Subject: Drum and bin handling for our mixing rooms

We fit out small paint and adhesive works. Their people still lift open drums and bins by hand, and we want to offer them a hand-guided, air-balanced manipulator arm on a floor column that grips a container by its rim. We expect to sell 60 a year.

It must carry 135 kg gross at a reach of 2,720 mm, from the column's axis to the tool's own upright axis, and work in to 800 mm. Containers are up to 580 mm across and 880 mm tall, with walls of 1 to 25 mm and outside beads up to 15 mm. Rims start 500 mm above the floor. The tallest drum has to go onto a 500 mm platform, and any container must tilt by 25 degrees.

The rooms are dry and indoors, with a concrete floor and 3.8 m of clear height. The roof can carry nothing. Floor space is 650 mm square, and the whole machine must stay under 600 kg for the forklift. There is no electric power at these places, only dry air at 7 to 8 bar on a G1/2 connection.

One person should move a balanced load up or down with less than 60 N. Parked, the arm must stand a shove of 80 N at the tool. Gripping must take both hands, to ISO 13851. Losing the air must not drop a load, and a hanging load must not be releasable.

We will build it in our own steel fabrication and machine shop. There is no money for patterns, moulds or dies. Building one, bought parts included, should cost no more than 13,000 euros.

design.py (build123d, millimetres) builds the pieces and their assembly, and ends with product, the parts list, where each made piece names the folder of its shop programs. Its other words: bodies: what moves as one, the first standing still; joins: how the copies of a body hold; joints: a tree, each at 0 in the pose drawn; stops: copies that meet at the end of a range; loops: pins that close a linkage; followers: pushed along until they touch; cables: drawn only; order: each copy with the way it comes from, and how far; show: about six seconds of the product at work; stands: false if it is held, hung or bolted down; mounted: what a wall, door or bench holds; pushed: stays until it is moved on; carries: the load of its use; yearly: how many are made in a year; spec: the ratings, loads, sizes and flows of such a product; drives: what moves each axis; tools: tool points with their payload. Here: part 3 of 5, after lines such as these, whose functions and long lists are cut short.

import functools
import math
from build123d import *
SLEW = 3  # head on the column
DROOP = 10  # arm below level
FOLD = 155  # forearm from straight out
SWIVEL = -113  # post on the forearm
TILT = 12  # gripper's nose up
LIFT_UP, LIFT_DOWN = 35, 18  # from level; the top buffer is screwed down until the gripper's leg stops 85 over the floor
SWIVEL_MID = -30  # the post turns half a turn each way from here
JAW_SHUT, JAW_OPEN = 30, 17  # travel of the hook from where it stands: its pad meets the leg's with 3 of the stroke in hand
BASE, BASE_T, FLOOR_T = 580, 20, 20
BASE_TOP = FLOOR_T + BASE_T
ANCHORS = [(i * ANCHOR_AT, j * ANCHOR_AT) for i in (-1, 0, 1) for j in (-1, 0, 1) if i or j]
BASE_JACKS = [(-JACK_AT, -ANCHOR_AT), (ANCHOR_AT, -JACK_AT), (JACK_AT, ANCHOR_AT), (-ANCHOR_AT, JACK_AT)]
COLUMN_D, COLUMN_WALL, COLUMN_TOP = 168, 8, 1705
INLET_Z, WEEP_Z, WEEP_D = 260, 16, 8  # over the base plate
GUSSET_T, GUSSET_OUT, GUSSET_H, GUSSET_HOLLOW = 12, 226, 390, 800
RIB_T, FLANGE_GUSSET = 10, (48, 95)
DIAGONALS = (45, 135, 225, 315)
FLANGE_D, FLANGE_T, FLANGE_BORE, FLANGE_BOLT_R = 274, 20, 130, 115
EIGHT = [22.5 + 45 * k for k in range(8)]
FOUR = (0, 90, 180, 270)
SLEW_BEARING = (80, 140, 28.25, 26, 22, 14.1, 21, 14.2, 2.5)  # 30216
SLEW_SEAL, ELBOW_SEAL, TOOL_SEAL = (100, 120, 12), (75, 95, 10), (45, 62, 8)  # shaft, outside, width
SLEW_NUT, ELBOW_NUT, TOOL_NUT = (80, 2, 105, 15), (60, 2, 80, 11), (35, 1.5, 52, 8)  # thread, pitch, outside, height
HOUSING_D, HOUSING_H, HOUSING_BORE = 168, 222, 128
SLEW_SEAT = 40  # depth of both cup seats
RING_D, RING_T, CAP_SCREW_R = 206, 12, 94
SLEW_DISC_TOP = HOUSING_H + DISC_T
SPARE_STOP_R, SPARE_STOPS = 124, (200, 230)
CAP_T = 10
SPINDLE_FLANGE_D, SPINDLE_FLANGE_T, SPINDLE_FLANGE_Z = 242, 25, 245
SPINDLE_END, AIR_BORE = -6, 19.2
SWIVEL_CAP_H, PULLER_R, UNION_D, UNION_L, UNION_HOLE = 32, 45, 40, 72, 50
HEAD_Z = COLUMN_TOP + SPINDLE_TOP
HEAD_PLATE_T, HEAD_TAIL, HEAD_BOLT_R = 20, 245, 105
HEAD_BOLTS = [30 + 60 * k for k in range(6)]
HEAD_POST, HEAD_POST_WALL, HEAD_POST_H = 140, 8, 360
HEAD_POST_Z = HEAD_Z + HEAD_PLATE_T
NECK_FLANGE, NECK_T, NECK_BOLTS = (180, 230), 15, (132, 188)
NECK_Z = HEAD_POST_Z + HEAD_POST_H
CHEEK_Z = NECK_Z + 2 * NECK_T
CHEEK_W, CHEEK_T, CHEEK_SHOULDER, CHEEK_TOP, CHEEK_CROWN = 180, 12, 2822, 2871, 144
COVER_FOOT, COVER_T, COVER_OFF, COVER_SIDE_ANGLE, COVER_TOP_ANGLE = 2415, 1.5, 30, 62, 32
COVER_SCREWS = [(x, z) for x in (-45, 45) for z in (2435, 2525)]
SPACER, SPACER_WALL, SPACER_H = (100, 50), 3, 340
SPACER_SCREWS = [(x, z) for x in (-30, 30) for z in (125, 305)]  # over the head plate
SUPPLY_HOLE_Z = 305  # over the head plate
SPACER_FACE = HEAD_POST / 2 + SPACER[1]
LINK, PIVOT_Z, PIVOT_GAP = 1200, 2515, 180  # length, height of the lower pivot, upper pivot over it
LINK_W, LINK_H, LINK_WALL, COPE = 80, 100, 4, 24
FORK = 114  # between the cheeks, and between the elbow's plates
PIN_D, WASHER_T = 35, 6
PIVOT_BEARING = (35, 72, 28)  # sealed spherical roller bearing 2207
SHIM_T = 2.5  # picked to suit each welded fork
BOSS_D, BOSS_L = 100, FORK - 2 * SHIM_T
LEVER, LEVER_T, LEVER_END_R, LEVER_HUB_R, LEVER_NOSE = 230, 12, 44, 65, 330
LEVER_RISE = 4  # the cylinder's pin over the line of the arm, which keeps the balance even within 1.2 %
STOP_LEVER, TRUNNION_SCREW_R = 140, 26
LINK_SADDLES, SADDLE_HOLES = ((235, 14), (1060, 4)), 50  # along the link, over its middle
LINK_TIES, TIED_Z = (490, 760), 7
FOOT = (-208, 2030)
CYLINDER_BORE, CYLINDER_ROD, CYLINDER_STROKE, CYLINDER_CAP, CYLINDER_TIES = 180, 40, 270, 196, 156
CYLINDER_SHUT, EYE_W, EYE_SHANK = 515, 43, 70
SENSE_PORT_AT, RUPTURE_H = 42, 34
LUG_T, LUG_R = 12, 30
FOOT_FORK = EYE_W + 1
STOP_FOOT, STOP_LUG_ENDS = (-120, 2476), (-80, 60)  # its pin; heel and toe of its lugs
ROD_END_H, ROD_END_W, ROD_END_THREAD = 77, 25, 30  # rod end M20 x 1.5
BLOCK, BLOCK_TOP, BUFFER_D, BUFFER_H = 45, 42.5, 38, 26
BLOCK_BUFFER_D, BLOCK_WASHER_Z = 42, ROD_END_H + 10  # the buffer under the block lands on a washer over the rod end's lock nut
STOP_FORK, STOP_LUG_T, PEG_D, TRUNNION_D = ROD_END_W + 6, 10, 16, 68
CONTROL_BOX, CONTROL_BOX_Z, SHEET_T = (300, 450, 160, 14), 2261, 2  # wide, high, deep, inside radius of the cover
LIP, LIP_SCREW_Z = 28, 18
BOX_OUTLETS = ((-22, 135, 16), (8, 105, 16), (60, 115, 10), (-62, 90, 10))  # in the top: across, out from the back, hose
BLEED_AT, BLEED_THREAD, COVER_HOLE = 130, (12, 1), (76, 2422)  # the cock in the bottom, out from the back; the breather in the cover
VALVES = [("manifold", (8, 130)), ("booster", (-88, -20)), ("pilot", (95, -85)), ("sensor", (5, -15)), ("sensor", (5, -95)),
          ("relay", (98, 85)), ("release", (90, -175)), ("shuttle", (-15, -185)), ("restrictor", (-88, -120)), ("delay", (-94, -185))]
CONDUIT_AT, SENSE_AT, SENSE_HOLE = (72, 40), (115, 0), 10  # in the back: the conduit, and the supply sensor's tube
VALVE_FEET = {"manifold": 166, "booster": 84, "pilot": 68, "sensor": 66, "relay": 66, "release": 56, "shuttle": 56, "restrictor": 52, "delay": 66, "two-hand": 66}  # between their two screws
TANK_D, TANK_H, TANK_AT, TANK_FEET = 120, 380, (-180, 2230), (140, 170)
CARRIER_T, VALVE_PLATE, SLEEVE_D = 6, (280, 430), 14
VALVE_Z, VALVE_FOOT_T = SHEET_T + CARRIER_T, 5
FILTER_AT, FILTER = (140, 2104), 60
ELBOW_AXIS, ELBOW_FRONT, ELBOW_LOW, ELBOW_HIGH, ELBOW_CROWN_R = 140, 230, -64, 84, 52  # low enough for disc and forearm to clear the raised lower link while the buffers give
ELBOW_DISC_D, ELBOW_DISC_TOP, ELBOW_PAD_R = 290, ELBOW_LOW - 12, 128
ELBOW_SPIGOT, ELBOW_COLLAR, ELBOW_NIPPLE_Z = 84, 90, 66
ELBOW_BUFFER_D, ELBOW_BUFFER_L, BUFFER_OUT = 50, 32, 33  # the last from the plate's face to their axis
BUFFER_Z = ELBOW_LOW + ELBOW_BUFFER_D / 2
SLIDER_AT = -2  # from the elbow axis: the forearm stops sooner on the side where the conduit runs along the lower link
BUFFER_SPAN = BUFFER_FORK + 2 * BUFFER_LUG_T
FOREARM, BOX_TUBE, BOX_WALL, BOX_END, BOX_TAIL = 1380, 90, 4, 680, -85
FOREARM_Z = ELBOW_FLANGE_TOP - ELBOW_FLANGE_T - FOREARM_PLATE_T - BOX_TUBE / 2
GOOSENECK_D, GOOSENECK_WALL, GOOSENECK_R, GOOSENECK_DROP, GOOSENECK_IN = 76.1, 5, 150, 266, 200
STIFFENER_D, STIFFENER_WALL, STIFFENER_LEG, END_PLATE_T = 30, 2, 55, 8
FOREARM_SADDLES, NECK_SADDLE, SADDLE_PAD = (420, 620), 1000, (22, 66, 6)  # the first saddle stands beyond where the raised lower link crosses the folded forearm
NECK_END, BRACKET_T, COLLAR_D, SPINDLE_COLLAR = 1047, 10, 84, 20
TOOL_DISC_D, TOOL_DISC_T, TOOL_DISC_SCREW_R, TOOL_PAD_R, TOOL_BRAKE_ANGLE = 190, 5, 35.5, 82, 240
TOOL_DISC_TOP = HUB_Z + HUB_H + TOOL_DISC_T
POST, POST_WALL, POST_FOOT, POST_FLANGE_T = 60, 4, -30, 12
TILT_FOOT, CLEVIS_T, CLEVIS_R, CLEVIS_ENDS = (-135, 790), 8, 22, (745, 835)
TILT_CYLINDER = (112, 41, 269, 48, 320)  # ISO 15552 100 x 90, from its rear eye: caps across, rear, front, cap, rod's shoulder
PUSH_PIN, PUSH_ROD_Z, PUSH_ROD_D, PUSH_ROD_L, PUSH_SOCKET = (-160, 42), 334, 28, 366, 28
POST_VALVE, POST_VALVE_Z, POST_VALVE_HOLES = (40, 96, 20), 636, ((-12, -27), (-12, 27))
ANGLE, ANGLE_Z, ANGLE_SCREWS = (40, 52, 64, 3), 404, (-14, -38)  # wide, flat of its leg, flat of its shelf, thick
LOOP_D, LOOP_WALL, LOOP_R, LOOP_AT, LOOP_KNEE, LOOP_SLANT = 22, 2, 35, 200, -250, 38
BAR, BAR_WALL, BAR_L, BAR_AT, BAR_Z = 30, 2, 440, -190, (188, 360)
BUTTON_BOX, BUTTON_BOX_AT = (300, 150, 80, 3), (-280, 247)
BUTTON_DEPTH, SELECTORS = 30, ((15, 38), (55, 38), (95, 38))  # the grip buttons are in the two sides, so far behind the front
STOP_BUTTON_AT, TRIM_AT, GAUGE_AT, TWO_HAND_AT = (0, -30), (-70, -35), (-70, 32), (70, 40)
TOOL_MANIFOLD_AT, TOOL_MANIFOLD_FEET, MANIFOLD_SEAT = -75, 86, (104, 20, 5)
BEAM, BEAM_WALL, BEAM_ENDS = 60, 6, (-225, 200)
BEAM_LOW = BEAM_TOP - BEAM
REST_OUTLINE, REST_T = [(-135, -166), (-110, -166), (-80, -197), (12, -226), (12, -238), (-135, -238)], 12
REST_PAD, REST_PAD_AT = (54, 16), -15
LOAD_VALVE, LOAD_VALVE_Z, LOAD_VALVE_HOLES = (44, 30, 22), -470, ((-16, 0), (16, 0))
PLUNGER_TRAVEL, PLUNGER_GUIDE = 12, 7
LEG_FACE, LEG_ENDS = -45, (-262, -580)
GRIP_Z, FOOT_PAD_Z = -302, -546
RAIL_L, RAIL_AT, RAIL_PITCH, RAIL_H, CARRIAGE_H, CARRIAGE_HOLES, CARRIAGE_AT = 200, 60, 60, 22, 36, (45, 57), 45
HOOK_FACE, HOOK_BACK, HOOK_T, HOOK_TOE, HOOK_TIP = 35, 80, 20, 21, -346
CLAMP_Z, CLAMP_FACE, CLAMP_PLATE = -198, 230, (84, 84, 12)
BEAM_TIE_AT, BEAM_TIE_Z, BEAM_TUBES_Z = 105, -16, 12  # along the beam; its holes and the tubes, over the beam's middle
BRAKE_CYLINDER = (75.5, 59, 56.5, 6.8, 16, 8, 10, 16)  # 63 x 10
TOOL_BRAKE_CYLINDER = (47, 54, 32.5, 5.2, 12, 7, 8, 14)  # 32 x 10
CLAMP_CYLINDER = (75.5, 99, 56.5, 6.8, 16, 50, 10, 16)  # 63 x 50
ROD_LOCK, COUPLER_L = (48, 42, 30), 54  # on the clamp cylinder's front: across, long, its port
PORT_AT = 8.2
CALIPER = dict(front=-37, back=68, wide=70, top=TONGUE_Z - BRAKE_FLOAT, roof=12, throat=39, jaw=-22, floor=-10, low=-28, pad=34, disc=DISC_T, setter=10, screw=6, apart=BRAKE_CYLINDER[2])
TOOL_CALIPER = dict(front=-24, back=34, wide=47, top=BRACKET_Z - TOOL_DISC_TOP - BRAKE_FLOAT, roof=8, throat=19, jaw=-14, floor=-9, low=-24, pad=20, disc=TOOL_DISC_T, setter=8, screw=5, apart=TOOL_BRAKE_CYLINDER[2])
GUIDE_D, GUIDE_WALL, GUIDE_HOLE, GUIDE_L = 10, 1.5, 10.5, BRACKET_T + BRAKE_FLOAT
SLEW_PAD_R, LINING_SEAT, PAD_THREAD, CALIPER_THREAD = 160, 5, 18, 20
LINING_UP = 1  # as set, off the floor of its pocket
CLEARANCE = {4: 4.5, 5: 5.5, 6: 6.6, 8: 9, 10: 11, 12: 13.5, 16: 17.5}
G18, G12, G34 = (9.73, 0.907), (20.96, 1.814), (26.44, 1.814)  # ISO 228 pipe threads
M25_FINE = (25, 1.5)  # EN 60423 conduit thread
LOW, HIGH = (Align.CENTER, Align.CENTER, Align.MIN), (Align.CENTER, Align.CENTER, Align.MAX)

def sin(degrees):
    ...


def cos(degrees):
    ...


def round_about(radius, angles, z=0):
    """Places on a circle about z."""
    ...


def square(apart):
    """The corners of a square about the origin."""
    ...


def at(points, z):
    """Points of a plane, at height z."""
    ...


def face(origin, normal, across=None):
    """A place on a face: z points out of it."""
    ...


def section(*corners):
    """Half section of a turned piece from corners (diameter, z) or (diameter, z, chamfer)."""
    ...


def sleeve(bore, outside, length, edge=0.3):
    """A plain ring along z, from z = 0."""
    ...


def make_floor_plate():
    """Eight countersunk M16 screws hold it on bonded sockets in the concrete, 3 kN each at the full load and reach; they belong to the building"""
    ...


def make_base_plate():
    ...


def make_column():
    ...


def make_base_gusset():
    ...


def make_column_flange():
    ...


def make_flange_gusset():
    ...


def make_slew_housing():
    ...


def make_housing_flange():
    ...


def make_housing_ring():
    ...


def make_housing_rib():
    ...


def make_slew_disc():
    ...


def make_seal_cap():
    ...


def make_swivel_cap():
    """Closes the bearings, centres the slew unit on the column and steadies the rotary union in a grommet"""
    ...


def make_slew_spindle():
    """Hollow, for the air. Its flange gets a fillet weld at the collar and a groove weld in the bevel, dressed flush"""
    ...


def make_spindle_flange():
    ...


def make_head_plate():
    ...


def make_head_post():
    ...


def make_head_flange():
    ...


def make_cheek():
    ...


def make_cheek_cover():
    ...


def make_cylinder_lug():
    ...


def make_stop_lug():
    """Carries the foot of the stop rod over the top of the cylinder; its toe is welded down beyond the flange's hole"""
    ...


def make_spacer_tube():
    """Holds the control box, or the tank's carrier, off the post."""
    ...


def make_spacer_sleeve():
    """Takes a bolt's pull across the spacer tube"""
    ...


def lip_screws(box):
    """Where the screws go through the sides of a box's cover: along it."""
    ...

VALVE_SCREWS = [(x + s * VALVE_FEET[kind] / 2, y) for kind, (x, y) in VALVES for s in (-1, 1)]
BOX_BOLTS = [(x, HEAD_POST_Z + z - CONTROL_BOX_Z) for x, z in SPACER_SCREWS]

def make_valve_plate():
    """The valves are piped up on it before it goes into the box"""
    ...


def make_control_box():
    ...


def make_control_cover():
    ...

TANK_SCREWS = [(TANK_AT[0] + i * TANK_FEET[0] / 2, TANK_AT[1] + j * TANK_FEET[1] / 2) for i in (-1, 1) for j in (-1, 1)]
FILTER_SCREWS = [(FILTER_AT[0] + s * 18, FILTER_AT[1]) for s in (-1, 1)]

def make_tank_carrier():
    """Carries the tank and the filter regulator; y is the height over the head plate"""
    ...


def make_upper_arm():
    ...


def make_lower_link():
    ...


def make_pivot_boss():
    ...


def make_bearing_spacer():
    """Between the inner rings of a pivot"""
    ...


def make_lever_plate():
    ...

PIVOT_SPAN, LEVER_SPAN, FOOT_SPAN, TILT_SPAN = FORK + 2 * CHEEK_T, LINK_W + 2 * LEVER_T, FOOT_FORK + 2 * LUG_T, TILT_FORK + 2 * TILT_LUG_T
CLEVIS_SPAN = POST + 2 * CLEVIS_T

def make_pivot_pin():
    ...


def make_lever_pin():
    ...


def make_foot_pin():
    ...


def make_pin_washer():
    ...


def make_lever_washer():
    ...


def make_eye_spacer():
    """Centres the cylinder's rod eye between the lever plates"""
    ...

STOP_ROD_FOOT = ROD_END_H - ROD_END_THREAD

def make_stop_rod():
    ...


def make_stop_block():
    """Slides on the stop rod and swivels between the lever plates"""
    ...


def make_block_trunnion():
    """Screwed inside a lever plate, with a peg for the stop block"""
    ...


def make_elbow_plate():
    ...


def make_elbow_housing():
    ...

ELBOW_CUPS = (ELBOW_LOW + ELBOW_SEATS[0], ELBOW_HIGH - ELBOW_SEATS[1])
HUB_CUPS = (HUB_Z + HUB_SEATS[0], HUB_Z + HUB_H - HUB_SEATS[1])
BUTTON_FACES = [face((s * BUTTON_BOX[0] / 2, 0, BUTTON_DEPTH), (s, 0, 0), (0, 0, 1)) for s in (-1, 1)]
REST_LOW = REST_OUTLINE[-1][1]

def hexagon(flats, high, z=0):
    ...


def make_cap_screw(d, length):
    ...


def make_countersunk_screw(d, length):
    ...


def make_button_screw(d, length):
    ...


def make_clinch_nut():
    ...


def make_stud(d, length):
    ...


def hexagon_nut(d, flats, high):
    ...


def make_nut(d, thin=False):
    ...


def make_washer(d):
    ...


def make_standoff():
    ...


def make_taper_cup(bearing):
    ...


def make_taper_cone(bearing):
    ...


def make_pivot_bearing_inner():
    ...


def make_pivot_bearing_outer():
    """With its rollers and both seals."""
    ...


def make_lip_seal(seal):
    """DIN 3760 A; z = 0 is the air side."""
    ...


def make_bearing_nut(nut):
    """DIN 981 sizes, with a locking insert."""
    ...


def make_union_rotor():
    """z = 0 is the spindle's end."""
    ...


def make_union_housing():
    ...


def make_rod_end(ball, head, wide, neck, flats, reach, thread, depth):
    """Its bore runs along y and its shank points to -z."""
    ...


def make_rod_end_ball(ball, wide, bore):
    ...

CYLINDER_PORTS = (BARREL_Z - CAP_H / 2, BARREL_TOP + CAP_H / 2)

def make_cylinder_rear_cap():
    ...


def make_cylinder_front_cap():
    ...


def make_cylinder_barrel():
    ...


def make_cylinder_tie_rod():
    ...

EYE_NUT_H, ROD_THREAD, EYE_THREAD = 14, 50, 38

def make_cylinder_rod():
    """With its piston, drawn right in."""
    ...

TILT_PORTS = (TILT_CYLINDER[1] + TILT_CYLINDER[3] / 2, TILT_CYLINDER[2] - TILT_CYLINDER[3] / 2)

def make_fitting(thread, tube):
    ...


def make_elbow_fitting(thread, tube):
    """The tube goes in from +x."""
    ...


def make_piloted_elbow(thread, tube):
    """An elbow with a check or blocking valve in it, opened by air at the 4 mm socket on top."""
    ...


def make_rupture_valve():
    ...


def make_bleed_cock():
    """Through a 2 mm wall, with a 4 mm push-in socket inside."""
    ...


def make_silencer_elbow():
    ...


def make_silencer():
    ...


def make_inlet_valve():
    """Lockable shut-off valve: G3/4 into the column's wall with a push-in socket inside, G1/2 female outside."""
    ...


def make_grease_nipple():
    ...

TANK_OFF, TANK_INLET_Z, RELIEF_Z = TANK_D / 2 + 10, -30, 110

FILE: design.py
def make_tank():
    """Upright; its feet lie on y = -TANK_OFF."""
    with BuildPart() as tank:
        Cylinder(TANK_D / 2, TANK_H - 16)
        fillet(tank.edges().filter_by(GeomType.CIRCLE), 40)
        Cylinder(16, TANK_H)
        with Locations(*[face((0, 0, z), (1, 0, 0)) for z in (TANK_INLET_Z, RELIEF_Z)]):
            Cylinder(16, TANK_D / 2 + 8, align=LOW)
        with Locations(*[(0, -TANK_OFF, s * TANK_FEET[1] / 2) for s in (-1, 1)]):
            Box(TANK_FEET[0] + 24, 4, 26, align=(Align.CENTER, Align.MIN, Align.CENTER))
            Box(60, 22, 26, align=(Align.CENTER, Align.MIN, Align.CENTER))
        with BuildPart(mode=Mode.SUBTRACT) as room:
            Cylinder(TANK_D / 2 - 3, TANK_H - 22)
            fillet(room.edges().filter_by(GeomType.CIRCLE), 37)
        with Locations((0, 0, TANK_H / 2), *[face((TANK_D / 2 + 8, 0, z), (1, 0, 0)) for z in (TANK_INLET_Z, RELIEF_Z)], (0, 0, -TANK_H / 2)):
            Hole(G12[0] / 2, 14)
        with Locations(*[face((x - TANK_AT[0], -TANK_OFF, z - TANK_AT[1]), (0, -1, 0)) for x, z in TANK_SCREWS]):
            Hole(CLEARANCE[6] / 2, 5)
    return tank.part


def make_safety_valve():
    with BuildPart() as valve:
        Cylinder(G12[0] / 2, 11, align=HIGH)
        add(hexagon(24, 12))
        Cylinder(10, 46, align=LOW)
        Cylinder(6, 58, align=LOW)
        Hole(5, 14)
        with Locations(face((0, 0, 20), (1, 0, 0))):
            Hole(3)
    return valve.part


def make_tank_drain():
    with BuildPart() as drain:
        Cylinder(G12[0] / 2, 11, align=HIGH)
        add(hexagon(25, 12))
        Cylinder(21 / 2, 130, align=LOW)
        add(hexagon(24, 24, 130))
        Hole(4, 140)
    return drain.part


def make_filter_regulator():
    """Ports on its x faces, tapped holes and a second gauge port in its back at +y."""
    with BuildPart() as unit:
        Box(FILTER, FILTER, 50)
        chamfer(unit.edges().filter_by(Axis.Z), 4)
        with BuildSketch(Plane.XZ):
            Polygon(*section((0, -120), (20, -120), (48, -100), (52, -25), (56, 25), (48, 28), (30, 28), (30, 42), (0, 42)), align=None)
        revolve(axis=Axis.Z)
        with Locations(face((0, -FILTER / 2, 0), (0, -1, 0))):
            Cylinder(20, 14, align=LOW)  # gauge
        with Locations(*[face((s * FILTER / 2, 0, 0), (s, 0, 0)) for s in (-1, 1)]):
            Hole(G12[0] / 2, 14)
            Hole(6, FILTER / 2 + 1)
        with Locations(*[face((x - FILTER_AT[0], FILTER / 2, 0), (0, 1, 0)) for x, _ in FILTER_SCREWS]):
            Hole(5 / 2, 10)
        with Locations(face((0, FILTER / 2, 0), (0, 1, 0))):
            Hole(G18[0] / 2, 8)
            Hole(2, FILTER / 2)
    return unit.part


def make_filter_knob():
    with BuildPart() as knob:
        with BuildSketch(Plane.XZ):
            Polygon(*section((0, 44), (30, 44), (30, 28), (52, 28), (52, 44, 2), (36, 44), (36, 84, 3), (0, 84)), align=None)
        revolve(axis=Axis.Z)
    return knob.part


# Valves on feet: body, and push-in ports on its front (x, y, tube), as inlet, outlet and pilot
VALVE_BODIES = {"manifold": (150, 36, 30), "booster": (68, 68, 62), "pilot": (52, 50, 46), "sensor": (50, 36, 30), "relay": (50, 24, 18), "release": (40, 22, 18),
                "shuttle": (40, 20, 14), "restrictor": (36, 20, 14), "delay": (50, 30, 40), "two-hand": (50, 30, 14)}
VALVE_PORTS = {"manifold": ((0, 0, 16), (-45, 0, 16), (26, 0, 8), (44, 0, 6), (62, 0, 6)), "booster": ((17, 14, 16), (-17, 14, 16), (0, -20, 4)), "pilot": ((14, 10, 6), (-14, -10, 4)),
               "sensor": ((15, 6, 4), (0, -8, 4), (-15, 6, 4)), "relay": ((16, 0, 6), (0, 0, 10), (-16, 0, 4)), "release": ((13, 0, 4), (-13, 0, 4), (0, 0, 4)),
               "shuttle": ((13, 0, 4), (-13, 0, 4), (0, 0, 4)), "restrictor": ((10, 0, 4), (-10, 0, 4)), "delay": ((13, 0, 4), (-13, 0, 4)), "two-hand": ((-15, 0, 3), (0, 0, 3), (15, 0, 3))}
STUB = 12


def make_valve(kind):
    wide, high, deep = VALVE_BODIES[kind]
    with BuildPart() as valve:
        Box(wide, high, deep, align=LOW)
        chamfer(valve.edges().filter_by(Axis.Z), 3)
        Box(VALVE_FEET[kind] + 12, 20, VALVE_FOOT_T, align=LOW)
        if kind in ("pilot", "booster"):  # spring dome with its knob, or diaphragm head
            with Locations(face((0, high / 2, deep / 2), (0, 1, 0))):
                Cylinder(deep / 2 - 2, 18, align=LOW)
                Cylinder(14, 42 if kind == "pilot" else 24, align=LOW)
        if kind in ("sensor", "restrictor", "delay"):  # setting screw
            with Locations(face((0, high / 2, deep / 2), (0, 1, 0))):
                Cylinder(deep / 3, 18, align=LOW)
        for x, y, tube in VALVE_PORTS[kind]:
            with Locations((x, y, deep + STUB)):
                Cylinder(tube / 2 + 3, STUB + 2, align=HIGH)
                Hole(tube / 2 + 0.1, STUB + 4)
        with Locations(*[(s * VALVE_FEET[kind] / 2, 0) for s in (-1, 1)]):
            Hole(CLEARANCE[4] / 2, VALVE_FOOT_T + 1)
    return valve.part


TOOL_MANIFOLD, SLEEVE_PORT_Z, SIGNAL_PORT = (70, 30, 64), 30, (21, 14)
PANEL_VALVE, PANEL_PORTS, LOAD_VALVE_PORTS = (30, 36, 34), (0, -11, 11), (-7, 7)
POST_VALVE_PORTS, POST_STUB = ((-36, 4), (-18, 6), (0, 6), (18, 6), (36, 4)), 8  # down its side: pilot, outlet, supply, outlet, pilot


def make_tool_manifold():
    """Plain passages only. The conduit goes in at its top; the tubes of the post's valves leave at -y, those of the button box at +y"""
    wide, deep, high = TOOL_MANIFOLD
    with BuildPart() as block:
        Box(wide, deep, high, align=LOW)
        Box(TOOL_MANIFOLD_FEET + 12, 20, 4, align=LOW)
        with Locations((0, 0, high)):
            Cylinder(15, 22, align=LOW)
            Cylinder(12.1, 22, align=LOW, mode=Mode.SUBTRACT)
        with Locations(*[face((0, s * deep / 2, SLEEVE_PORT_Z), (0, s, 0)) for s in (-1, 1)]):
            Hole(6.1, 10)
        with Locations(face((SIGNAL_PORT[0], -deep / 2, SIGNAL_PORT[1]), (0, -1, 0))):
            Hole(2.1, 10)
        with Locations(*[(s * TOOL_MANIFOLD_FEET / 2, 0) for s in (-1, 1)]):
            Hole(CLEARANCE[4] / 2, 5)
    return block.part


def make_post_valve():
    wide, _, thick = POST_VALVE
    with BuildPart() as valve:
        Box(*POST_VALVE, align=LOW)
        chamfer(valve.edges().filter_by(Axis.Z), 2)
        for y, tube in POST_VALVE_PORTS:
            with Locations(face((wide / 2 + POST_STUB, y, thick / 2), (1, 0, 0))):
                Cylinder(tube / 2 + 3, POST_STUB, align=HIGH)
                Hole(tube / 2 + 0.1, POST_STUB + 4)
        with Locations(*POST_VALVE_HOLES):
            Hole(CLEARANCE[4] / 2)
    return valve.part


def make_panel_valve(kind):
    """For a 22 mm hole; z = 0 is the inside of the panel."""
    with BuildPart() as valve:
        Box(*PANEL_VALVE, align=HIGH)
        Cylinder(22 / 2, 10, align=LOW)
        Cylinder(9, 34 if kind == "trim" else 15, align=LOW)
        if kind == "selector":
            Box(6, 18, 26, align=LOW)
        if kind == "stop":
            Cylinder(12 / 2, 30, align=LOW)
        with Locations(*[face((0, y, -PANEL_VALVE[2]), (0, 0, -1)) for y in PANEL_PORTS]):
            Hole(1.6, 10)
    return valve.part


def make_stop_knob():
    with BuildPart() as knob:
        with BuildSketch(Plane.XZ):
            Polygon(*section((12, 20), (20, 20), (40, 26), (40, 36, 4), (0, 36), (0, 30), (12, 30)), align=None)
        revolve(axis=Axis.Z)
    return knob.part


def make_gauge():
    """z = 0 is the outside of the panel."""
    with BuildPart() as gauge:
        with BuildSketch(Plane.XZ):
            Polygon(*section((0, -10), (G18[0], -10, 0.6), (G18[0], 0), (40, 0, 1), (40, 24, 1), (36, 24), (36, 22), (0, 22)), align=None)
        revolve(axis=Axis.Z)
    return gauge.part


def make_gauge_fitting():
    with BuildPart() as fitting:
        add(hexagon(14, 12))
        Cylinder(9 / 2, PANEL_VALVE[2], align=LOW)
        Cylinder(G18[0] / 2, 9, align=LOW, mode=Mode.SUBTRACT)
        Hole(1.6)
    return fitting.part


def make_load_valve():
    """On the leg, between its pads; x points up, and its ports face the far side."""
    with BuildPart() as valve:
        Box(*LOAD_VALVE, align=LOW)
        with Locations((0, 0, LOAD_VALVE[2])):
            Hole(8.1 / 2, PLUNGER_GUIDE + PLUNGER_TRAVEL)
        with Locations(*LOAD_VALVE_HOLES):
            Hole(CLEARANCE[4] / 2)
        with Locations(*[face((x, -LOAD_VALVE[1] / 2, 8), (0, -1, 0)) for x in LOAD_VALVE_PORTS]):
            Hole(2.1, 9)
    return valve.part

def make_load_plunger():
    """Stands 11 proud of the leg pads and switches after 2.5, so it also feels a drum whose rolling hoop lies on the lower pad."""
    low, head = LOAD_VALVE[2] - PLUNGER_GUIDE, LOAD_VALVE[2] + PLUNGER_TRAVEL
    with BuildPart() as plunger:
        with BuildSketch(Plane.XZ):
            with BuildLine():
                Polyline((3, head + 7), (0, head + 7), (0, low), (4, low), (4, head), (11, head))
                RadiusArc((11, head), (3, head + 7), -14)
            make_face()
        revolve(axis=Axis.Z)
    return plunger.part


CONDUIT_AXIS, CONDUIT_MOUTH = 25, 45


def make_conduit_elbow():
    """The conduit goes in from +x."""
    with BuildPart() as elbow:
        Cylinder(M25_FINE[0] / 2, 11, align=HIGH)
        Cylinder(34 / 2, CONDUIT_AXIS + 18, align=LOW)
        fillet(elbow.edges().filter_by(GeomType.CIRCLE).sort_by(Axis.Z)[-1], 6)
        with Locations(face((0, 0, CONDUIT_AXIS), (1, 0, 0))):
            Cylinder(31 / 2, CONDUIT_MOUTH, align=LOW)
            Cylinder(18 / 2, CONDUIT_MOUTH, align=LOW, mode=Mode.SUBTRACT)
        with Locations(face((CONDUIT_MOUTH, 0, CONDUIT_AXIS), (1, 0, 0))):
            Hole(24.2 / 2, 22)
        with Locations(face((0, 0, -11), (0, 0, -1))):
            Hole(20 / 2, CONDUIT_AXIS + 22)
    return elbow.part


def make_hose_gland():
    with BuildPart() as gland:
        with BuildSketch(Plane.XZ):
            Polygon(*section((0, -8), (M25_FINE[0], -8, 0.5), (M25_FINE[0], 0), (28, 0), (28, 26, 4), (0, 26)), align=None)
        revolve(axis=Axis.Z)
        add(hexagon(29, 5))
        add(hexagon(29, 10, 9))
        Hole(16.2 / 2)
    return gland.part


def make_round_plug():
    with BuildPart() as plug:
        with BuildSketch(Plane.XZ):
            Polygon(*section((0, 0), (19, 0), (19, -7), (STIFFENER_D - 2 * STIFFENER_WALL + 0.04, -7, 0.8), (STIFFENER_D - 2 * STIFFENER_WALL + 0.04, 0), (STIFFENER_D - 1, 0), (STIFFENER_D - 1, 3, 1), (0, 3)), align=None)
        revolve(axis=Axis.Z)
    return plug.part


@functools.cache
def make_grommet(hole, bore):
    """For a 2 mm wall, which lies on z = 0 to 2; its tapered lip goes in first."""
    with BuildPart() as grommet:
        with BuildSketch(Plane.XZ):
            Polygon(*section((bore, -2), (hole - 1, -2), (hole + 2, -0.5), (hole + 2, 0), (hole, 0), (hole, SHEET_T), (hole + 3, SHEET_T), (hole + 3, SHEET_T + 2, 1), (bore, SHEET_T + 2)), align=None)
        revolve(axis=Axis.Z)
    return grommet.part


SADDLE_AXIS = 25


def make_saddle():
    """Two-hole clip for the conduit, which runs along x."""
    with BuildPart() as saddle:
        with BuildSketch(Plane.YZ):
            Rectangle(SADDLE_HOLES + 14, 3, align=(Align.CENTER, Align.MIN))
            Rectangle(30, SADDLE_AXIS, align=(Align.CENTER, Align.MIN))
            with Locations((0, SADDLE_AXIS)):
                Circle(15)
                Circle(12.5, mode=Mode.SUBTRACT)
        extrude(amount=9, both=True)
        with Locations(*[(0, s * SADDLE_HOLES / 2) for s in (-1, 1)]):
            Hole(CLEARANCE[4] / 2)
    return saddle.part


TIED_AXIS = LINK_W / 2 + 12.2


def make_conduit_tie():
    """Drawn tight round the lower link, which runs along x, and the conduit on its -y side."""
    with BuildPart() as tie:
        with BuildSketch(Plane.YZ):
            for out, mode in ((1.5, Mode.ADD), (0, Mode.SUBTRACT)):
                RectangleRounded(LINK_W + 2 * out, LINK_H + 2 * out, 2 * LINK_WALL + out, mode=mode)
            side, nose, edge = -LINK_W / 2, -TIED_AXIS - 12.3, LINK_H / 2 - 2 * LINK_WALL
            Polygon((side - 1.5, edge), (nose - 1.5, TIED_Z + 8), (nose - 1.5, TIED_Z - 8), (side - 1.5, -edge), align=None)
            Polygon((side, edge), (nose, TIED_Z + 7), (nose, TIED_Z - 7), (side, -edge), align=None, mode=Mode.SUBTRACT)
        extrude(amount=4.5, both=True)
    return tie.part


def make_cable_tie():
    """Drawn tight round a 60 mm square tube and the four air tubes on its +y side."""
    half = POST / 2
    with BuildPart() as tie:
        with BuildSketch():
            for out, mode in ((1.3, Mode.ADD), (0, Mode.SUBTRACT)):
                RectangleRounded(POST + 2 * out, POST + 2 * out, 2 * POST_WALL + out, mode=mode)
            Polygon((-22, half + 1.3), (-5, half + 7.8), (5, half + 7.8), (22, half + 1.3), align=None)
            Polygon((-22, half), (-5, half + 6.5), (5, half + 6.5), (22, half), align=None, mode=Mode.SUBTRACT)
            with Locations((half + 1, 10)):
                Rectangle(5, 8, align=(Align.MIN, Align.CENTER))
        extrude(amount=2.4, both=True)
    return tie.part


def make_beam_tie():
    """Drawn tight through the beam and over its top, with the clamp's two tubes on its +x side."""
    half, t, z, r = BEAM / 2, 1.3, BEAM_TUBES_Z, 2 * BEAM_WALL
    with BuildPart() as tie:
        with BuildSketch():
            for out, mode in ((t, Mode.ADD), (0, Mode.SUBTRACT)):
                low, side, flat = BEAM_TIE_Z + t / 2 - out, half + out, half - r
                leave = (flat + (r + out) * cos(45), flat + (r + out) * sin(45))
                with BuildLine():
                    Polyline((-side, flat), (-side, low), (side, low), (side + 6.5, z - 5), (side + 6.5, z + 5), leave)
                    RadiusArc(leave, (flat, side), -r - out)
                    Line((flat, side), (-flat, side))
                    RadiusArc((-flat, side), (-side, flat), -r - out)
                make_face(mode=mode)
            with Locations((-half - 1, BEAM_TIE_Z + 6)):
                Rectangle(5, 8, align=(Align.MAX, Align.CENTER))
        extrude(amount=2.4, both=True)
    return tie.part


def make_tube_plug():
    with BuildPart() as plug:
        with BuildSketch():
            RectangleRounded(BAR, BAR, 4)
        extrude(amount=4)
        with BuildSketch():
            RectangleRounded(BAR - 2 * BAR_WALL + 0.04, BAR - 2 * BAR_WALL + 0.04, 2.2)
            RectangleRounded(BAR - 8, BAR - 8, 1, mode=Mode.SUBTRACT)
        extrude(amount=-12)
    return plug.part


# ---------------------------------------------------------------- where each link stands

SIDE, FLIP = Rot(90, 0, 0), Rot(180, 0, 0)
WORLD = Location()
SLEW_UNIT = Pos(0, 0, COLUMN_TOP)
HEAD = Rot(0, 0, SLEW)
UPPER = HEAD * Pos(0, 0, PIVOT_Z + PIVOT_GAP) * Rot(0, DROOP, 0)
LOWER = HEAD * Pos(0, 0, PIVOT_Z) * Rot(0, DROOP, 0)
ELBOW = HEAD * Pos(LINK * cos(DROOP), 0, PIVOT_Z - LINK * sin(DROOP))
ELBOW_HUB = ELBOW * Pos(ELBOW_AXIS, 0, 0)
SWING = ELBOW_HUB * Rot(0, 0, FOLD)
FORE = SWING * Pos(0, 0, FOREARM_Z)
NECK = FORE * Pos(FOREARM, 0, -GOOSENECK_DROP - NECK_END)
TOOL = NECK * Rot(0, 0, SWIVEL)
GRIP = TOOL * Rot(0, -TILT, 0)


def strut(foot, end):
    """Lean and length of a strut between two pins, given as (x, z)."""
    dx, dz = end[0] - foot[0], end[1] - foot[1]
    return math.degrees(math.atan2(dx, dz)) % 360, math.hypot(dx, dz)


def on_lever(radius, droop, rise=0):
    return rise * sin(droop) - radius * cos(droop), PIVOT_Z + PIVOT_GAP + radius * sin(droop) + rise * cos(droop)


def push_pin(tilt):
    x, z = PUSH_PIN
    return x * cos(tilt) - z * sin(tilt), x * sin(tilt) + z * cos(tilt)


CYLINDER_LEAN, CYLINDER_NOW = strut(FOOT, on_lever(LEVER, DROOP, LEVER_RISE))
BARREL = HEAD * Pos(FOOT[0], 0, FOOT[1]) * Rot(0, CYLINDER_LEAN, 0)
ROD = BARREL * Pos(0, 0, CYLINDER_NOW - CYLINDER_SHUT)
EYE = BARREL * Pos(0, 0, CYLINDER_NOW)
STOP_LEAN, STOP_NOW = strut(STOP_FOOT, on_lever(STOP_LEVER, DROOP))
STOP_ROD = HEAD * Pos(STOP_FOOT[0], 0, STOP_FOOT[1]) * Rot(0, STOP_LEAN, 0)
STOP_BLOCK = STOP_ROD * Pos(0, 0, STOP_NOW)
TOP_BUFFER_Z = strut(STOP_FOOT, on_lever(STOP_LEVER, LIFT_DOWN))[1] + BLOCK_TOP
PUSH_LEAN, PUSH_NOW = strut(TILT_FOOT, push_pin(TILT))
PUSH_SHUT = strut(TILT_FOOT, push_pin(0))[1] - 0.1  # the rod end is set so that the piston bottoms as the lugs meet their screws, which then carry only the load
CLEVIS = TOOL * Pos(TILT_FOOT[0], 0, TILT_FOOT[1])
TILT_BARREL = CLEVIS * Rot(0, PUSH_LEAN, 0)
PUSH = TILT_BARREL * Pos(0, 0, PUSH_NOW - PUSH_SHUT)
PUSH_EYE = TILT_BARREL * Pos(0, 0, PUSH_NOW)
CASE = HEAD * Pos(0, -SPACER_FACE, CONTROL_BOX_Z) * SIDE
CASE_COVER = CASE * Pos(0, 0, CONTROL_BOX[2]) * FLIP
TANK = HEAD * Pos(TANK_AT[0], SPACER_FACE + CARRIER_T + TANK_OFF, TANK_AT[1])
FILTER_PLACE = HEAD * Pos(FILTER_AT[0], SPACER_FACE - FILTER / 2, FILTER_AT[1])
CONSOLE = TOOL * Pos(BUTTON_BOX_AT[0], 0, BUTTON_BOX_AT[1]) * Rot(0, -LOOP_SLANT, 0) * Rot(0, 0, 90)
CONSOLE_LID = CONSOLE * Pos(0, 0, BUTTON_BOX[2]) * FLIP
BARS = [TOOL * Pos(BAR_AT, 0, z) * Rot(0, 0, 90) for z in BAR_Z]
JUNCTION = BARS[1] * Pos(TOOL_MANIFOLD_AT, 0, BAR / 2 + MANIFOLD_SEAT[2])
CLAMP = GRIP * face((CLAMP_FACE + CLAMP_CYLINDER[1], 0, CLAMP_Z), (-1, 0, 0), (0, -1, 0))
RAIL = GRIP * Pos(RAIL_AT, 0, BEAM_LOW) * FLIP
BRAKES = [HEAD * SLEW_UNIT * Pos(SLEW_PAD_R, 0, SLEW_DISC_TOP), ELBOW_HUB * Pos(ELBOW_PAD_R, 0, ELBOW_DISC_TOP)]
BRAKE_BARRELS = [b * Pos(0, 0, CALIPER["top"] + GUIDE_L + BRAKE_CYLINDER[1]) * FLIP for b in BRAKES]
TOOL_BRAKE = NECK * Rot(0, 0, TOOL_BRAKE_ANGLE) * Pos(TOOL_PAD_R, 0, TOOL_DISC_TOP)
STOP_RING_ANGLE = 180 + SWIVEL - SWIVEL_MID
STOP_RING = NECK * Rot(0, 0, TOOL_BRAKE_ANGLE + STOP_RING_ANGLE) * Pos(0, 0, TOOL_DISC_TOP)
TOOL_BRAKE_BARREL = TOOL_BRAKE * Pos(0, 0, TOOL_CALIPER["top"] + GUIDE_L + TOOL_BRAKE_CYLINDER[1]) * FLIP
LININGS = [b * Pos(0, 0, CALIPER["floor"] - LINING_SEAT + LINING_UP) for b in BRAKES]
TOOL_LINING = TOOL_BRAKE * Pos(0, 0, TOOL_CALIPER["floor"] - LINING_SEAT + LINING_UP)
PIVOTS = [link * Pos(x, 0, 0) for x in (0, LINK) for link in (UPPER, LOWER)]
PINS = [HEAD * Pos(0, 0, PIVOT_Z + PIVOT_GAP), HEAD * Pos(0, 0, PIVOT_Z), ELBOW * Pos(0, 0, PIVOT_GAP), ELBOW]
FOOT_PIN, LEVER_PIN = HEAD * Pos(FOOT[0], 0, FOOT[1]), UPPER * Pos(-LEVER, 0, LEVER_RISE)
TILT_PINS = [GRIP, GRIP * Pos(PUSH_PIN[0], 0, PUSH_PIN[1])]


def beside(frame, gap, t):
    """Two upright plates, gap apart: the near one, then the far one."""
    return [frame * Pos(0, y, 0) * SIDE for y in (-gap / 2, gap / 2 + t)]


def outward(frame, span, x=0, z=0):
    """The near and the far face of something span wide."""
    return [frame * face((x, s * span / 2, z), (0, s, 0), (1, 0, 0)) for s in (-1, 1)]


def ribs(radius, z, t):
    """Four upright plates on the diagonals."""
    return [Rot(0, 0, a) * Pos(radius, t / 2, z) * SIDE for a in DIAGONALS]


def places(frame, points, turn=WORLD):
    return [frame * Pos(*p) * turn for p in points]


def compact_port(barrel, size, front, aim):
    return barrel * face((0, -size[0] / 2, size[1] - PORT_AT if front else PORT_AT), (0, -1, 0), aim)


def box_screws(cover, box):
    return [cover * face((s * box[0] / 2, y, box[2] - LIP_SCREW_Z), (s, 0, 0)) for s in (-1, 1) for y in lip_screws(box)]


SLEW_CUPS = [Pos(0, 0, COLUMN_TOP + HOUSING_H - SLEW_SEAT), Pos(0, 0, COLUMN_TOP + SLEW_SEAT) * FLIP]
ELBOW_CUP_PLACES = [ELBOW_HUB * Pos(0, 0, ELBOW_CUPS[1]), ELBOW_HUB * Pos(0, 0, ELBOW_CUPS[0]) * FLIP]
HUB_CUP_PLACES = [TOOL * Pos(0, 0, HUB_CUPS[1]), TOOL * Pos(0, 0, HUB_CUPS[0]) * FLIP]
PIVOT_SEATS = [p for pivot in PIVOTS for p in outward(pivot, BOSS_L - 2 * PIVOT_BEARING[2])]
COVERS = [HEAD * face((0, s * (PIVOT_SPAN / 2 + COVER_OFF + COVER_T), COVER_FOOT), (0, -s, 0), (s, 0, 0)) for s in (-1, 1)]
SADDLES = [*[LOWER * face((x, -LINK_W / 2, z), (0, -1, 0), (1, 0, 0)) for x, z in LINK_SADDLES], *[FORE * face((x, -BOX_TUBE / 2, 0), (0, -1, 0), (1, 0, 0)) for x in FOREARM_SADDLES],
           FORE * face((NECK_SADDLE, -GOOSENECK_D / 2 - SADDLE_PAD[2], 0), (0, -1, 0), (1, 0, 0))]
LID_SCREWS = [*box_screws(CASE_COVER, CONTROL_BOX), *box_screws(CONSOLE_LID, BUTTON_BOX)]
PADS = [GRIP * face((LEG_FACE, 0, z), (1, 0, 0), (0, 0, 1)) for z in (GRIP_Z, FOOT_PAD_Z)]
HOOK_PAD = GRIP * face((HOOK_FACE, 0, GRIP_Z), (-1, 0, 0), (0, 0, 1))
REST = GRIP * face((REST_PAD_AT, (REST_T - BEAM) / 2, REST_LOW), (0, 0, -1), (1, 0, 0))
FEELER = GRIP * face((LEG_FACE, 0, LOAD_VALVE_Z), (1, 0, 0), (0, 0, 1))
UNION = HEAD * SLEW_UNIT * Pos(0, 0, SPINDLE_END)
BUFFERS = ELBOW_HUB * face((SLIDER_AT, PIVOT_SPAN / 2 + BUFFER_OUT, BUFFER_Z), (1, 0, 0), (0, 1, 0))
TILT_WASHERS = [*[s for p in TILT_PINS for s in outward(p, TILT_SPAN)], *outward(CLEVIS, CLEVIS_SPAN), *[BUFFERS * turn * Pos(0, 0, BUFFER_SPAN / 2) for turn in (FLIP, WORLD)]]
POST_ANGLE = TOOL * face((POST / 2, 0, ANGLE_Z), (1, 0, 0), (0, 1, 0))
POST_VALVES = [TOOL * face((-POST / 2 - k * POST_VALVE[2], 0, POST_VALVE_Z), (-1, 0, 0), (0, 1, 0)) for k in range(2)]
BUTTONS = [CONSOLE_LID * p * Pos(0, 0, -SHEET_T) for p in BUTTON_FACES]
*SELECTOR_PLACES, STOP_BUTTON, TRIM, GAUGE = places(CONSOLE_LID, at([*SELECTORS, STOP_BUTTON_AT, TRIM_AT, GAUGE_AT], SHEET_T), FLIP)
TWO_HAND = CONSOLE * Pos(*TWO_HAND_AT, SHEET_T)
VALVE_PLACES = [CASE * Pos(*p, VALVE_Z) for _, p in VALVES]
MANIFOLD, BOOSTER, EMPTY_PILOT, SUPPLY_SENSOR, WEIGHT_SENSOR, BRAKE_RELAY, RELEASE, SHUTTLE, RESTRICTOR, START_DELAY = range(len(VALVES))
GUIDE_PLACES = [b * Pos(x, y, c["top"]) for b, c in ((BRAKES[0], CALIPER), (BRAKES[1], CALIPER), (TOOL_BRAKE, TOOL_CALIPER)) for x, y in square(c["apart"])]
CLAMP_TIP = CLAMP_FACE - CLAMP_CYLINDER[5] - JAW_OPEN

# Air ports
INLET = face((0, COLUMN_D / 2, BASE_TOP + INLET_Z), (0, 1, 0), (1, 0, 0))
SWIVEL_PORT, SPINDLE_PORT = UNION * Pos(0, 0, -UNION_L) * FLIP, HEAD * Pos(0, 0, HEAD_Z)
FILTER_IN, FILTER_OUT = FILTER_PLACE * face((FILTER / 2, 0, 0), (1, 0, 0), (0, 0, 1)), FILTER_PLACE * face((-FILTER / 2, 0, 0), (-1, 0, 0), (0, 0, 1))
TANK_IN, TANK_OUT = TANK * face((TANK_D / 2 + 8, 0, TANK_INLET_Z), (1, 0, 0)), TANK * Pos(0, 0, TANK_H / 2)
VENT_PORT, LIFT_PORT = (BARREL * face((0, -CYLINDER_CAP / 2, z), (0, -1, 0), (0, 0, 1)) for z in CYLINDER_PORTS)
BRAKE_PORTS = [*[compact_port(b, BRAKE_CYLINDER, False, aim) for b, aim in zip(BRAKE_BARRELS, ((1, 0, 0), (0, 0, -1)))], compact_port(TOOL_BRAKE_BARREL, TOOL_BRAKE_CYLINDER, False, (0, 0, -1))]
CLAMP_PORTS = [compact_port(CLAMP, CLAMP_CYLINDER, front, (-1, 0, 0)) for front in (False, True)]
LOCK_PORT = CLAMP * face((0, -ROD_LOCK[0] / 2, CLAMP_CYLINDER[1] + ROD_LOCK[2]), (0, -1, 0), (0, 0, 1))
TILT_PORT_PLACES = [TILT_BARREL * face((0, TILT_CYLINDER[0] / 2, z), (0, 1, 0), (-1, 0, 0)) for z in TILT_PORTS]
BLOCKER = LIFT_PORT * Pos(0, 0, RUPTURE_H)
GAUGE_PORT = BARREL * face((SENSE_PORT_AT, -CYLINDER_CAP / 2, CYLINDER_PORTS[1]), (0, -1, 0), (0, 0, 1))
BLEED = CASE * face((0, -CONTROL_BOX[1] / 2, BLEED_AT), (0, -1, 0), (1, 0, 0))
CONDUIT_PORT = CASE * face((*CONDUIT_AT, 0), (0, 0, -1), (0, -1, 0))
SENSE_PORT = FILTER_PLACE * face((0, FILTER / 2, 0), (0, 1, 0), (0, 0, 1))
OUTLETS = [CASE * face((x, CONTROL_BOX[1] / 2 - SHEET_T, z), (0, 1, 0)) for x, z, _ in BOX_OUTLETS]


def copies(piece, spots):
    return [spot * piece for spot in spots]


if __name__ == "__main__":
    assembly = Compound(children=[
        WORLD * make_floor_plate(),  # Floor plate-1
        Pos(0, 0, FLOOR_T) * make_base_plate(),  # Base plate-1
        *copies(make_stud(16, 100), places(WORLD, at(ANCHORS, 101))),  # Anchor stud
        *copies(make_washer(16), places(WORLD, at(ANCHORS, BASE_TOP))),  # Anchor washer
        *copies(make_nut(16), places(WORLD, at(ANCHORS, BASE_TOP + 3))),  # Anchor nut
        *copies(make_cap_screw(16, 60), places(WORLD, at(BASE_JACKS, FLOOR_T + 60))),  # Base levelling screw
        *copies(make_nut(16), places(WORLD, at(BASE_JACKS, BASE_TOP))),  # Base levelling nut
        Pos(0, 0, BASE_TOP) * make_column(),  # Column-1
        *copies(make_base_gusset(), ribs(COLUMN_D / 2, BASE_TOP, GUSSET_T)),  # Base gusset
        Pos(0, 0, COLUMN_TOP - FLANGE_T) * make_column_flange(),  # Column flange-1
        *copies(make_flange_gusset(), ribs(COLUMN_D / 2, COLUMN_TOP - FLANGE_T, RIB_T)),  # Flange gusset
        INLET * make_inlet_valve(),  # Inlet valve-1

        SLEW_UNIT * make_slew_housing(),  # Slew housing-1
        SLEW_UNIT * make_housing_flange(),  # Housing flange-1
        SLEW_UNIT * Pos(0, 0, HOUSING_H - RING_T) * make_housing_ring(),  # Housing ring-1
        *copies(make_housing_rib(), ribs(HOUSING_D / 2, COLUMN_TOP + FLANGE_T, RIB_T)),  # Housing rib
        *copies(make_cap_screw(12, 65), places(SLEW_UNIT, round_about(FLANGE_BOLT_R, EIGHT, -FLANGE_T), FLIP)),  # Flange bolt
        *copies(make_washer(12), places(SLEW_UNIT, round_about(FLANGE_BOLT_R, EIGHT, FLANGE_T))),  # Flange washer
        *copies(make_nut(12), places(SLEW_UNIT, round_about(FLANGE_BOLT_R, EIGHT, FLANGE_T + 2.5))),  # Flange nut
        *copies(make_cap_screw(12, 55), places(SLEW_UNIT, round_about(FLANGE_BOLT_R, FOUR, 55))),  # Slew levelling screw
        *copies(make_nut(12), places(SLEW_UNIT, round_about(FLANGE_BOLT_R, FOUR, FLANGE_T))),  # Slew levelling nut
        *copies(make_taper_cup(SLEW_BEARING), SLEW_CUPS),  # Slew cup
        *copies(make_taper_cone(SLEW_BEARING), SLEW_CUPS),  # Slew cone
        SLEW_UNIT * Pos(0, 0, HOUSING_H) * make_slew_disc(),  # Slew disc-1
        *copies(make_cap_screw(8, 25), places(SLEW_UNIT, round_about(SPARE_STOP_R, SPARE_STOPS, SLEW_DISC_TOP))),  # Slew stop bolt
        *copies(make_nut(8), places(SLEW_UNIT, round_about(SPARE_STOP_R, SPARE_STOPS, HOUSING_H), FLIP)),  # Slew stop nut
        SLEW_UNIT * Pos(0, 0, SLEW_DISC_TOP) * make_seal_cap(),  # Seal cap-1
        SLEW_UNIT * Pos(0, 0, SLEW_DISC_TOP + CAP_T) * FLIP * make_lip_seal(SLEW_SEAL),  # Slew seal-1
        *copies(make_countersunk_screw(6, 25), places(SLEW_UNIT, round_about(CAP_SCREW_R, EIGHT, SLEW_DISC_TOP + CAP_T))),  # Seal cap screw
        SLEW_UNIT * make_swivel_cap(),  # Swivel cap-1
        SLEW_UNIT * Pos(0, 0, -SWIVEL_CAP_H) * make_grommet(UNION_HOLE, UNION_D - 0.4),  # Union grommet-1
        UNION * make_union_housing(),  # Union housing-1
        *copies(make_fitting(G12, 16), [SWIVEL_PORT, SPINDLE_PORT]),  # Supply fitting
        *copies(make_grease_nipple(), [SLEW_UNIT * face((0, HOUSING_D / 2, HOUSING_H / 2), (0, 1, 0)), ELBOW_HUB * face((FORK / 2, 0, ELBOW_NIPPLE_Z), (1, 0, 0))]),  # Grease nipple
        HEAD * SLEW_UNIT * make_slew_spindle(),  # Slew spindle-1
        HEAD * SLEW_UNIT * Pos(0, 0, SPINDLE_FLANGE_Z) * make_spindle_flange(),  # Spindle flange-1
        UNION * make_union_rotor(),  # Union rotor-1
        HEAD * SLEW_UNIT * Pos(0, 0, SLEW_SEAT - SLEW_BEARING[2] - SLEW_NUT[3]) * make_bearing_nut(SLEW_NUT),  # Slew nut-1

        HEAD * Pos(0, 0, HEAD_Z) * make_head_plate(),  # Head plate-1
        *copies(make_cap_screw(12, 45), places(HEAD, round_about(HEAD_BOLT_R, HEAD_BOLTS, HEAD_POST_Z))),  # Head bolt
        HEAD * Pos(0, 0, HEAD_POST_Z) * make_head_post(),  # Head post-1
        *copies(make_cylinder_lug(), beside(HEAD * Pos(0, 0, HEAD_POST_Z), FOOT_FORK, LUG_T)),  # Cylinder lug
        *copies(make_head_flange(), [HEAD * Pos(0, 0, NECK_Z + z) for z in (0, NECK_T)]),  # Head flange
        *copies(make_cap_screw(16, 50), [HEAD * Pos(i * NECK_BOLTS[0] / 2, j * NECK_BOLTS[1] / 2, CHEEK_Z) for i in (-1, 1) for j in (-1, 1)]),  # Cheek bolt
        *copies(make_nut(16), [HEAD * Pos(i * NECK_BOLTS[0] / 2, j * NECK_BOLTS[1] / 2, NECK_Z) * FLIP for i in (-1, 1) for j in (-1, 1)]),  # Cheek nut
        *copies(make_cheek(), beside(HEAD * Pos(0, 0, CHEEK_Z), FORK, CHEEK_T)),  # Cheek
        *copies(make_stop_lug(), beside(HEAD * Pos(0, 0, CHEEK_Z), STOP_FORK, STOP_LUG_T)),  # Stop lug
        *copies(make_cheek_cover(), COVERS),  # Cheek cover
        *copies(make_standoff(), [c * Pos(x, z - COVER_FOOT, COVER_T + COVER_OFF) * FLIP for c in COVERS for x, z in COVER_SCREWS]),  # Cover standoff
        *copies(make_button_screw(5, 10), [c * Pos(x, z - COVER_FOOT, 0) * FLIP for c in COVERS for x, z in COVER_SCREWS]),  # Cover screw
        *copies(make_spacer_tube(), [HEAD * Rot(0, 0, a) * Pos(0, SPACER[1] / 2 - SPACER_FACE, HEAD_POST_Z) for a in (0, 180)]),  # Spacer tube
        *copies(make_spacer_sleeve(), [HEAD * face((x, s * SPACER_FACE, HEAD_POST_Z + z), (0, -s, 0)) for s in (-1, 1) for x, z in SPACER_SCREWS]),  # Spacer sleeve
        HEAD * face((HEAD_POST / 2, 0, HEAD_POST_Z + SUPPLY_HOLE_Z), (1, 0, 0)) * make_hose_gland(),  # Hose gland-1
        CONDUIT_PORT * make_conduit_elbow(),  # Conduit elbow-1
        CASE * Pos(*CONDUIT_AT, SHEET_T) * hexagon_nut(M25_FINE[0], 32, 6),  # Conduit nut-1
        CASE * make_control_box(),  # Control box-1
        CASE * Pos(0, 0, SHEET_T) * make_valve_plate(),  # Valve plate-1
        *copies(make_cap_screw(8, 70), places(CASE, at(BOX_BOLTS, VALVE_Z))),  # Box bolt
        CASE_COVER * make_control_cover(),  # Control cover-1
        *copies(make_button_screw(4, 8), LID_SCREWS),  # Lid screw
        *copies(make_clinch_nut(), [p * Pos(0, 0, -2 * SHEET_T) * FLIP for p in LID_SCREWS]),  # Lid nut
        VALVE_PLACES[MANIFOLD] * make_valve("manifold"),  # Supply manifold-1
        VALVE_PLACES[BOOSTER] * make_valve("booster"),  # Volume booster-1
        VALVE_PLACES[EMPTY_PILOT] * make_valve("pilot"),  # Pilot regulator-1
        VALVE_PLACES[SUPPLY_SENSOR] * make_valve("sensor"),  # Supply sensor-1
        VALVE_PLACES[WEIGHT_SENSOR] * make_valve("sensor"),  # Weight sensor-1
        VALVE_PLACES[BRAKE_RELAY] * make_valve("relay"),  # Brake relay-1
        VALVE_PLACES[RELEASE] * make_valve("release"),  # Release valve-1
        VALVE_PLACES[SHUTTLE] * make_valve("shuttle"),  # Shuttle valve-1
        VALVE_PLACES[RESTRICTOR] * make_valve("restrictor"),  # Dome restrictor-1
        VALVE_PLACES[START_DELAY] * make_valve("delay"),  # Start delay-1
        BLEED * make_bleed_cock(),  # Bleed cock-1
        BLEED * Pos(0, 0, -SHEET_T) * FLIP * hexagon_nut(BLEED_THREAD[0], 17, 4),  # Bleed cock nut-1
        *copies(make_cap_screw(4, 10), places(CASE, at(VALVE_SCREWS, VALVE_Z + VALVE_FOOT_T))),  # Valve screw
        *copies(make_grommet(25, 19), OUTLETS[:2]),  # Hose grommet
        *copies(make_grommet(16, 12), OUTLETS[2:]),  # Tube grommet

        CASE * Pos(*SENSE_AT) * make_grommet(SENSE_HOLE, 6.5),  # Pilot grommet-1
        HEAD * Pos(0, SPACER_FACE + CARRIER_T, HEAD_POST_Z) * SIDE * make_tank_carrier(),  # Tank carrier-1
        *copies(make_cap_screw(8, 65), [HEAD * face((x, SPACER_FACE + CARRIER_T, HEAD_POST_Z + z), (0, 1, 0)) for x, z in SPACER_SCREWS]),  # Carrier bolt
        TANK * make_tank(),  # Air tank-1
        *copies(make_cap_screw(6, 10), [HEAD * face((x, SPACER_FACE + CARRIER_T + 4, z), (0, 1, 0)) for x, z in TANK_SCREWS]),  # Tank screw
        TANK * Pos(0, 0, -TANK_H / 2) * FLIP * make_tank_drain(),  # Tank drain-1
        TANK * face((TANK_D / 2 + 8, 0, RELIEF_Z), (1, 0, 0)) * make_safety_valve(),  # Safety valve-1
        TANK_IN * make_fitting(G12, 16),  # Check valve-1
        TANK_OUT * make_fitting(G12, 16),  # Tank fitting-1
        FILTER_PLACE * make_filter_regulator(),  # Filter regulator-1
        FILTER_PLACE * make_filter_knob(),  # Regulator knob-1
        *copies(make_cap_screw(5, 14), [HEAD * face((x, SPACER_FACE + CARRIER_T, z), (0, 1, 0)) for x, z in FILTER_SCREWS]),  # Filter screw
        *copies(make_elbow_fitting(G12, 16), [FILTER_IN, FILTER_OUT]),  # Filter elbow

        UPPER * make_upper_arm(),  # Upper arm-1
        LOWER * make_lower_link(),  # Lower link-1
        *copies(make_lever_plate(), beside(UPPER, LINK_W, LEVER_T)),  # Lever plate
        *copies(make_pivot_boss(), [p * SIDE for p in PIVOTS]),  # Pivot boss
        *copies(make_pivot_bearing_outer(), PIVOT_SEATS),  # Pivot bearing outer
        *copies(make_pivot_bearing_inner(), PIVOT_SEATS),  # Pivot bearing inner
        *copies(make_bearing_spacer(), [p * SIDE * Pos(0, 0, PIVOT_BEARING[2] - BOSS_L / 2) for p in PIVOTS]),  # Bearing spacer
        *copies(sleeve(PIN_D + 0.1, 45, SHIM_T, 0), [s for p in PINS for s in outward(p, BOSS_L)]),  # Support ring
        *copies(make_pivot_pin(), [p * SIDE for p in PINS]),  # Pivot pin
        FOOT_PIN * SIDE * make_foot_pin(),  # Foot pin-1
        LEVER_PIN * SIDE * make_lever_pin(),  # Lever pin-1
        *copies(make_pin_washer(), [*[s for p in PINS for s in outward(p, PIVOT_SPAN)], *outward(FOOT_PIN, FOOT_SPAN)]),  # Pin washer
        *copies(make_lever_washer(), outward(LEVER_PIN, LEVER_SPAN)),  # Lever washer
        *copies(make_countersunk_screw(8, 20), [s for p, span in [*[(p, PIVOT_SPAN) for p in PINS], (FOOT_PIN, FOOT_SPAN), (LEVER_PIN, LEVER_SPAN)] for s in outward(p, span + 2 * WASHER_T)]),  # Pin screw
        *copies(make_eye_spacer(), outward(LEVER_PIN, EYE_W)),  # Eye spacer
        *copies(make_saddle(), SADDLES),  # Conduit saddle
        *copies(make_cap_screw(4, 8), [p * Pos(0, s * SADDLE_HOLES / 2, 3) for p in SADDLES for s in (-1, 1)]),  # Saddle screw
        *copies(make_conduit_tie(), [LOWER * Pos(x, 0, 0) for x in LINK_TIES]),  # Conduit tie

        BARREL * make_cylinder_rear_cap(),  # Cylinder rear cap-1
        BARREL * make_cylinder_front_cap(),  # Cylinder front cap-1
        BARREL * make_cylinder_barrel(),  # Cylinder barrel-1
        *copies(make_cylinder_tie_rod(), places(BARREL, at(square(CYLINDER_TIES), 0))),  # Cylinder tie rod
        ROD * make_cylinder_rod(),  # Cylinder rod-1
        EYE * Pos(0, 0, -EYE_SHANK - EYE_NUT_H) * hexagon_nut(36, 55, EYE_NUT_H),  # Rod nut-1
        EYE * make_rod_end(56, 76, 32, 48, 48, EYE_SHANK, 36, EYE_THREAD),  # Rod eye-1
        EYE * make_rod_end_ball(56, EYE_W, PIN_D),  # Rod eye ball-1
        LIFT_PORT * make_rupture_valve(),  # Rupture valve-1
        BLOCKER * make_piloted_elbow(G34, 16),  # Blocking valve-1
        *copies(make_elbow_fitting(G18, 4), [GAUGE_PORT, SENSE_PORT]),  # Sense elbow
        VENT_PORT * make_silencer_elbow(),  # Silencer elbow-1
        VENT_PORT * face((48, 0, 24), (1, 0, 0)) * make_silencer(),  # Silencer-1

        *copies(make_rod_end(34.9, 50, 18, 27.5, 30, ROD_END_H, 20, 33), [STOP_ROD * FLIP, PUSH_EYE]),  # Rod end
        *copies(make_rod_end_ball(34.9, ROD_END_W, 20), [STOP_ROD, PUSH_EYE]),  # Rod end ball
        *copies(make_washer(20), outward(STOP_ROD, ROD_END_W)),  # Stop washer
        outward(STOP_ROD, STOP_FORK + 2 * STOP_LUG_T)[0] * make_cap_screw(20, 80),  # Stop bolt-1
        outward(STOP_ROD, STOP_FORK + 2 * STOP_LUG_T)[1] * make_nut(20),  # Stop nut-1
        STOP_ROD * Pos(0, 0, STOP_ROD_FOOT) * make_stop_rod(),  # Stop rod-1
        *copies(make_nut(20, True), [*[STOP_ROD * Pos(0, 0, z) for z in (ROD_END_H, TOP_BUFFER_Z + BUFFER_H + 3, TOP_BUFFER_Z + BUFFER_H + 13)], PUSH_EYE * Pos(0, 0, -ROD_END_H - 10)]),  # Rod lock nut
        *copies(make_washer(20), [STOP_ROD * Pos(0, 0, z) for z in (TOP_BUFFER_Z + BUFFER_H, BLOCK_WASHER_Z)]),  # Buffer washer
        STOP_ROD * Pos(0, 0, TOP_BUFFER_Z) * sleeve(19.5, BUFFER_D, BUFFER_H, 2),  # Top buffer-1
        STOP_BLOCK * Pos(0, 0, -BLOCK / 2 - BUFFER_H) * sleeve(21, BLOCK_BUFFER_D, BUFFER_H, 2),  # Block buffer-1
        STOP_BLOCK * make_stop_block(),  # Stop block-1
        *copies(make_block_trunnion(), [p * FLIP for p in outward(UPPER, LINK_W, -STOP_LEVER)]),  # Block trunnion
        *copies(make_button_screw(5, 25), [p * Pos(*s) for p in outward(UPPER, LEVER_SPAN, -STOP_LEVER) for s in round_about(TRUNNION_SCREW_R, FOUR)]),  # Trunnion screw

        *copies(make_elbow_plate(), beside(ELBOW, FORK, CHEEK_T)),  # Elbow plate
        ELBOW_HUB * Pos(0, 0, ELBOW_LOW) * make_elbow_housing(),  # Elbow housing-1
